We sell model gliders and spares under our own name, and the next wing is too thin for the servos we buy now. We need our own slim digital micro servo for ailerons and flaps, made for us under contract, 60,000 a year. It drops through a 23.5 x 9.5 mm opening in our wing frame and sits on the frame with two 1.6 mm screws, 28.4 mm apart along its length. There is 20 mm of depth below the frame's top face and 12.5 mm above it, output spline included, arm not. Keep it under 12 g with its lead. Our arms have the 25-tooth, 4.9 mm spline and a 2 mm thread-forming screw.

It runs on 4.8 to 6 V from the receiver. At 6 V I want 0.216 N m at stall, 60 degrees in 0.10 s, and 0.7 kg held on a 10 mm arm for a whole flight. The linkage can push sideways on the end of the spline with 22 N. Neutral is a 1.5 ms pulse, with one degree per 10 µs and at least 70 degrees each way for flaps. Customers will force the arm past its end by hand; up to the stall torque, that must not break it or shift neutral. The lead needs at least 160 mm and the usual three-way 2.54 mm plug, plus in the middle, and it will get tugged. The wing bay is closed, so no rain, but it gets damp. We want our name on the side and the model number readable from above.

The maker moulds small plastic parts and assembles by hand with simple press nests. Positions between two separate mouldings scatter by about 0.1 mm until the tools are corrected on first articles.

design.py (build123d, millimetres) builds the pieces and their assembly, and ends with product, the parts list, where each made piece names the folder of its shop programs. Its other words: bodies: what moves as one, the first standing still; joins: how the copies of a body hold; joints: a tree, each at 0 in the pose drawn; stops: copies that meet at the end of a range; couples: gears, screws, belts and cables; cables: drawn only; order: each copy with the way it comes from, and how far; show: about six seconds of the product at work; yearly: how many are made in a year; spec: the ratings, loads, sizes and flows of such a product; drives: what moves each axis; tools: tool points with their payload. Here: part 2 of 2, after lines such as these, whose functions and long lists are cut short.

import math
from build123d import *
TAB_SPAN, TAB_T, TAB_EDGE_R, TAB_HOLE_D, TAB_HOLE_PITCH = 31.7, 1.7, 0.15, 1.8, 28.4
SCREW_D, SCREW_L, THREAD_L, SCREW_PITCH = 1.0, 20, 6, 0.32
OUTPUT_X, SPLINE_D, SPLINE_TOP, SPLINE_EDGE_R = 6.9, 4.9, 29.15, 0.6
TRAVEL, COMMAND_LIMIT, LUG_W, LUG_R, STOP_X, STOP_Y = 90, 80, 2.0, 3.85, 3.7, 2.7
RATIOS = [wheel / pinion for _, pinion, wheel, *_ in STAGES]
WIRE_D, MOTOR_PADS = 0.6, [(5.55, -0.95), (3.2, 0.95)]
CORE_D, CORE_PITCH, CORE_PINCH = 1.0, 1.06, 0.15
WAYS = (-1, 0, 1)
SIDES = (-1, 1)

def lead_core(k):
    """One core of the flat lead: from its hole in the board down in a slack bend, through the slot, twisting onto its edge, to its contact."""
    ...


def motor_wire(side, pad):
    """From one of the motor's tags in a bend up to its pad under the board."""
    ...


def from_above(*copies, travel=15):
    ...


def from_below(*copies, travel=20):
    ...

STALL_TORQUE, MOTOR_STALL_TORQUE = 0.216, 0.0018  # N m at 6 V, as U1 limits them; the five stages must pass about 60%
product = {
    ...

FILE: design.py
    "couples": [
        {"follows": "fourth gear", "drive": "output", "ratio": -RATIOS[4], "between": ["Fourth gear-1", "Output gear-1"]},
        {"follows": "third gear", "drive": "fourth gear", "ratio": -RATIOS[3], "between": ["Third gear-1", "Fourth gear-1"]},
        {"follows": "second gear", "drive": "third gear", "ratio": -RATIOS[2], "between": ["Second gear-1", "Third gear-1"]},
        {"follows": "first gear", "drive": "second gear", "ratio": -RATIOS[1], "between": ["First gear-1", "Second gear-1"]},
        {"follows": "rotor", "drive": "first gear", "ratio": -RATIOS[0], "between": ["Motor pinion-1", "First gear-1"]},
    ],
    # 0.10 s for 60 degrees at 6 V; a third of the stall torque for good, which is 0.7 kg on a 10 mm arm.
    "drives": [{"joint": "output", "by": ["Motor can-1", "Motor rotor-1"], "rated": STALL_TORQUE / 3, "peak": STALL_TORQUE, "speed": 600, "brake": False}],
    "tools": [{"on": "Output gear-1", "at": [OUTPUT_X, 0, SPLINE_TOP], "payload_kg": 0.7}],
    # VBAT: 4.8 to 6 V from the receiver, 0.94 A at its peak, by the red and brown cores to pads J1.2 and J1.3.
    # +3V3: from the regulator U2, 5 mA, for the microcontroller U1 and the potentiometer.
    # Motor: driven by the bridge Q1 to Q4 (1 A), by two 30 AWG wires from the pads M1.
    # Potentiometer: its three legs are soldered into the board at RV1, the wiper with a capacitor on U1's converter.
    # Command: a pulse of 1 to 2 ms by the yellow core to J1.1, and through R1 to U1's capture input.
    # There is no brake, stop button, fuse or fan: it stops when the supply is taken away.
    # U1 is bought programmed: 1 degree for each 10 us from 1500, up to COMMAND_LIMIT; the drive is cut on a stall of 2 s, a lost pulse or a wiper out of range.
    # It reads the supply through R6 and R4 and trims the duty: a stalled motor gets no more than from 5.6 V, set on first articles to give STALL_TORQUE.
    "cables": [
        *[{"d": CORE_D, "finish": f"{colour} plastic", "through": lead_core(k)} for k, colour in zip(WAYS, ("#d2b422", "#c42a2e", "#4a2a28"))],
        *[{"d": WIRE_D, "finish": f"{colour} plastic", "through": motor_wire(side, pad)} for side, pad, colour in zip(SIDES, MOTOR_PADS, ("black", "red"))],
    ],
    "order": [
        {"put": ["Middle case-1"]},
        from_above("Lower bearing outer ring-1", "Lower bearing inner ring-1"),
        # The pins are pressed to their sockets' floors while a nest bears the deck from below
        from_above("Short gear pin-1", "Long gear pin-1", "Long gear pin-2"),
        {"group": "motor", "steps": [{"put": ["Motor can-1", "Motor rotor-1"]}, from_above("Motor pinion-1", travel=5)]},
        from_below("@motor"),
        # Teeth and pins are greased as they go in; the grease is no piece
        from_above("First gear-1"),
        from_above("Second gear-1"),
        from_above("Fourth gear-1"),
        from_above("Third gear-1"),
        {"group": "output", "steps": [{"put": ["Output gear-1"]}, from_below("Sensor shaft-1"), from_above("Upper bearing outer ring-1", "Upper bearing inner ring-1")]},
        from_above("@output"),
        from_above("Top case-1"),
        # The shaft now runs in both bearings with its flat in view: it centres the potentiometer, which is pushed on by its rotor and then glued
        from_below("Potentiometer body-1", "Potentiometer rotor-1"),
        # The board comes with its wires and lead; the potentiometer's legs and the motor's tags are soldered from below
        from_below("Control board-1"),
        from_above("Plug housing-1", *[f"Plug contact-{n}" for n in (1, 2, 3)]),
        from_below("Bottom cover-1"),
        from_below(*[f"Case screw-{n}" for n in (1, 2, 3, 4)], travel=SCREW_L + 2),
        {"put": ["Side label-1"], "from": [0, -1, 0], "travel": 5},
        from_above("Top label-1"),
    ],
    "show": [{"move": {"output": angle}, "seconds": seconds} for angle, seconds in ((40, 0.8), (-40, 1.2), (COMMAND_LIMIT, 1.4), (-COMMAND_LIMIT, 1.6), (0, 1))],
    "spec": {
        "grams": 10.7, "volts": 6, "watts": 5.6,
        "mates": [["Top case-1", f"holes {TAB_HOLE_PITCH}"]],
        "loads": [{"joint": "output", "newton_metres": STALL_TORQUE}, {"on": "Output gear-1", "newtons": 22, "way": [0, 1, 0], "at": [OUTPUT_X, 0, SPLINE_TOP]}],
        "work": [{"drive": "rotor", "by": "motor", "out": "output", "travel": 2 * TRAVEL, "newtons": 1000 * STALL_TORQUE, "rated": 1000 * MOTOR_STALL_TORQUE}],
    },
}
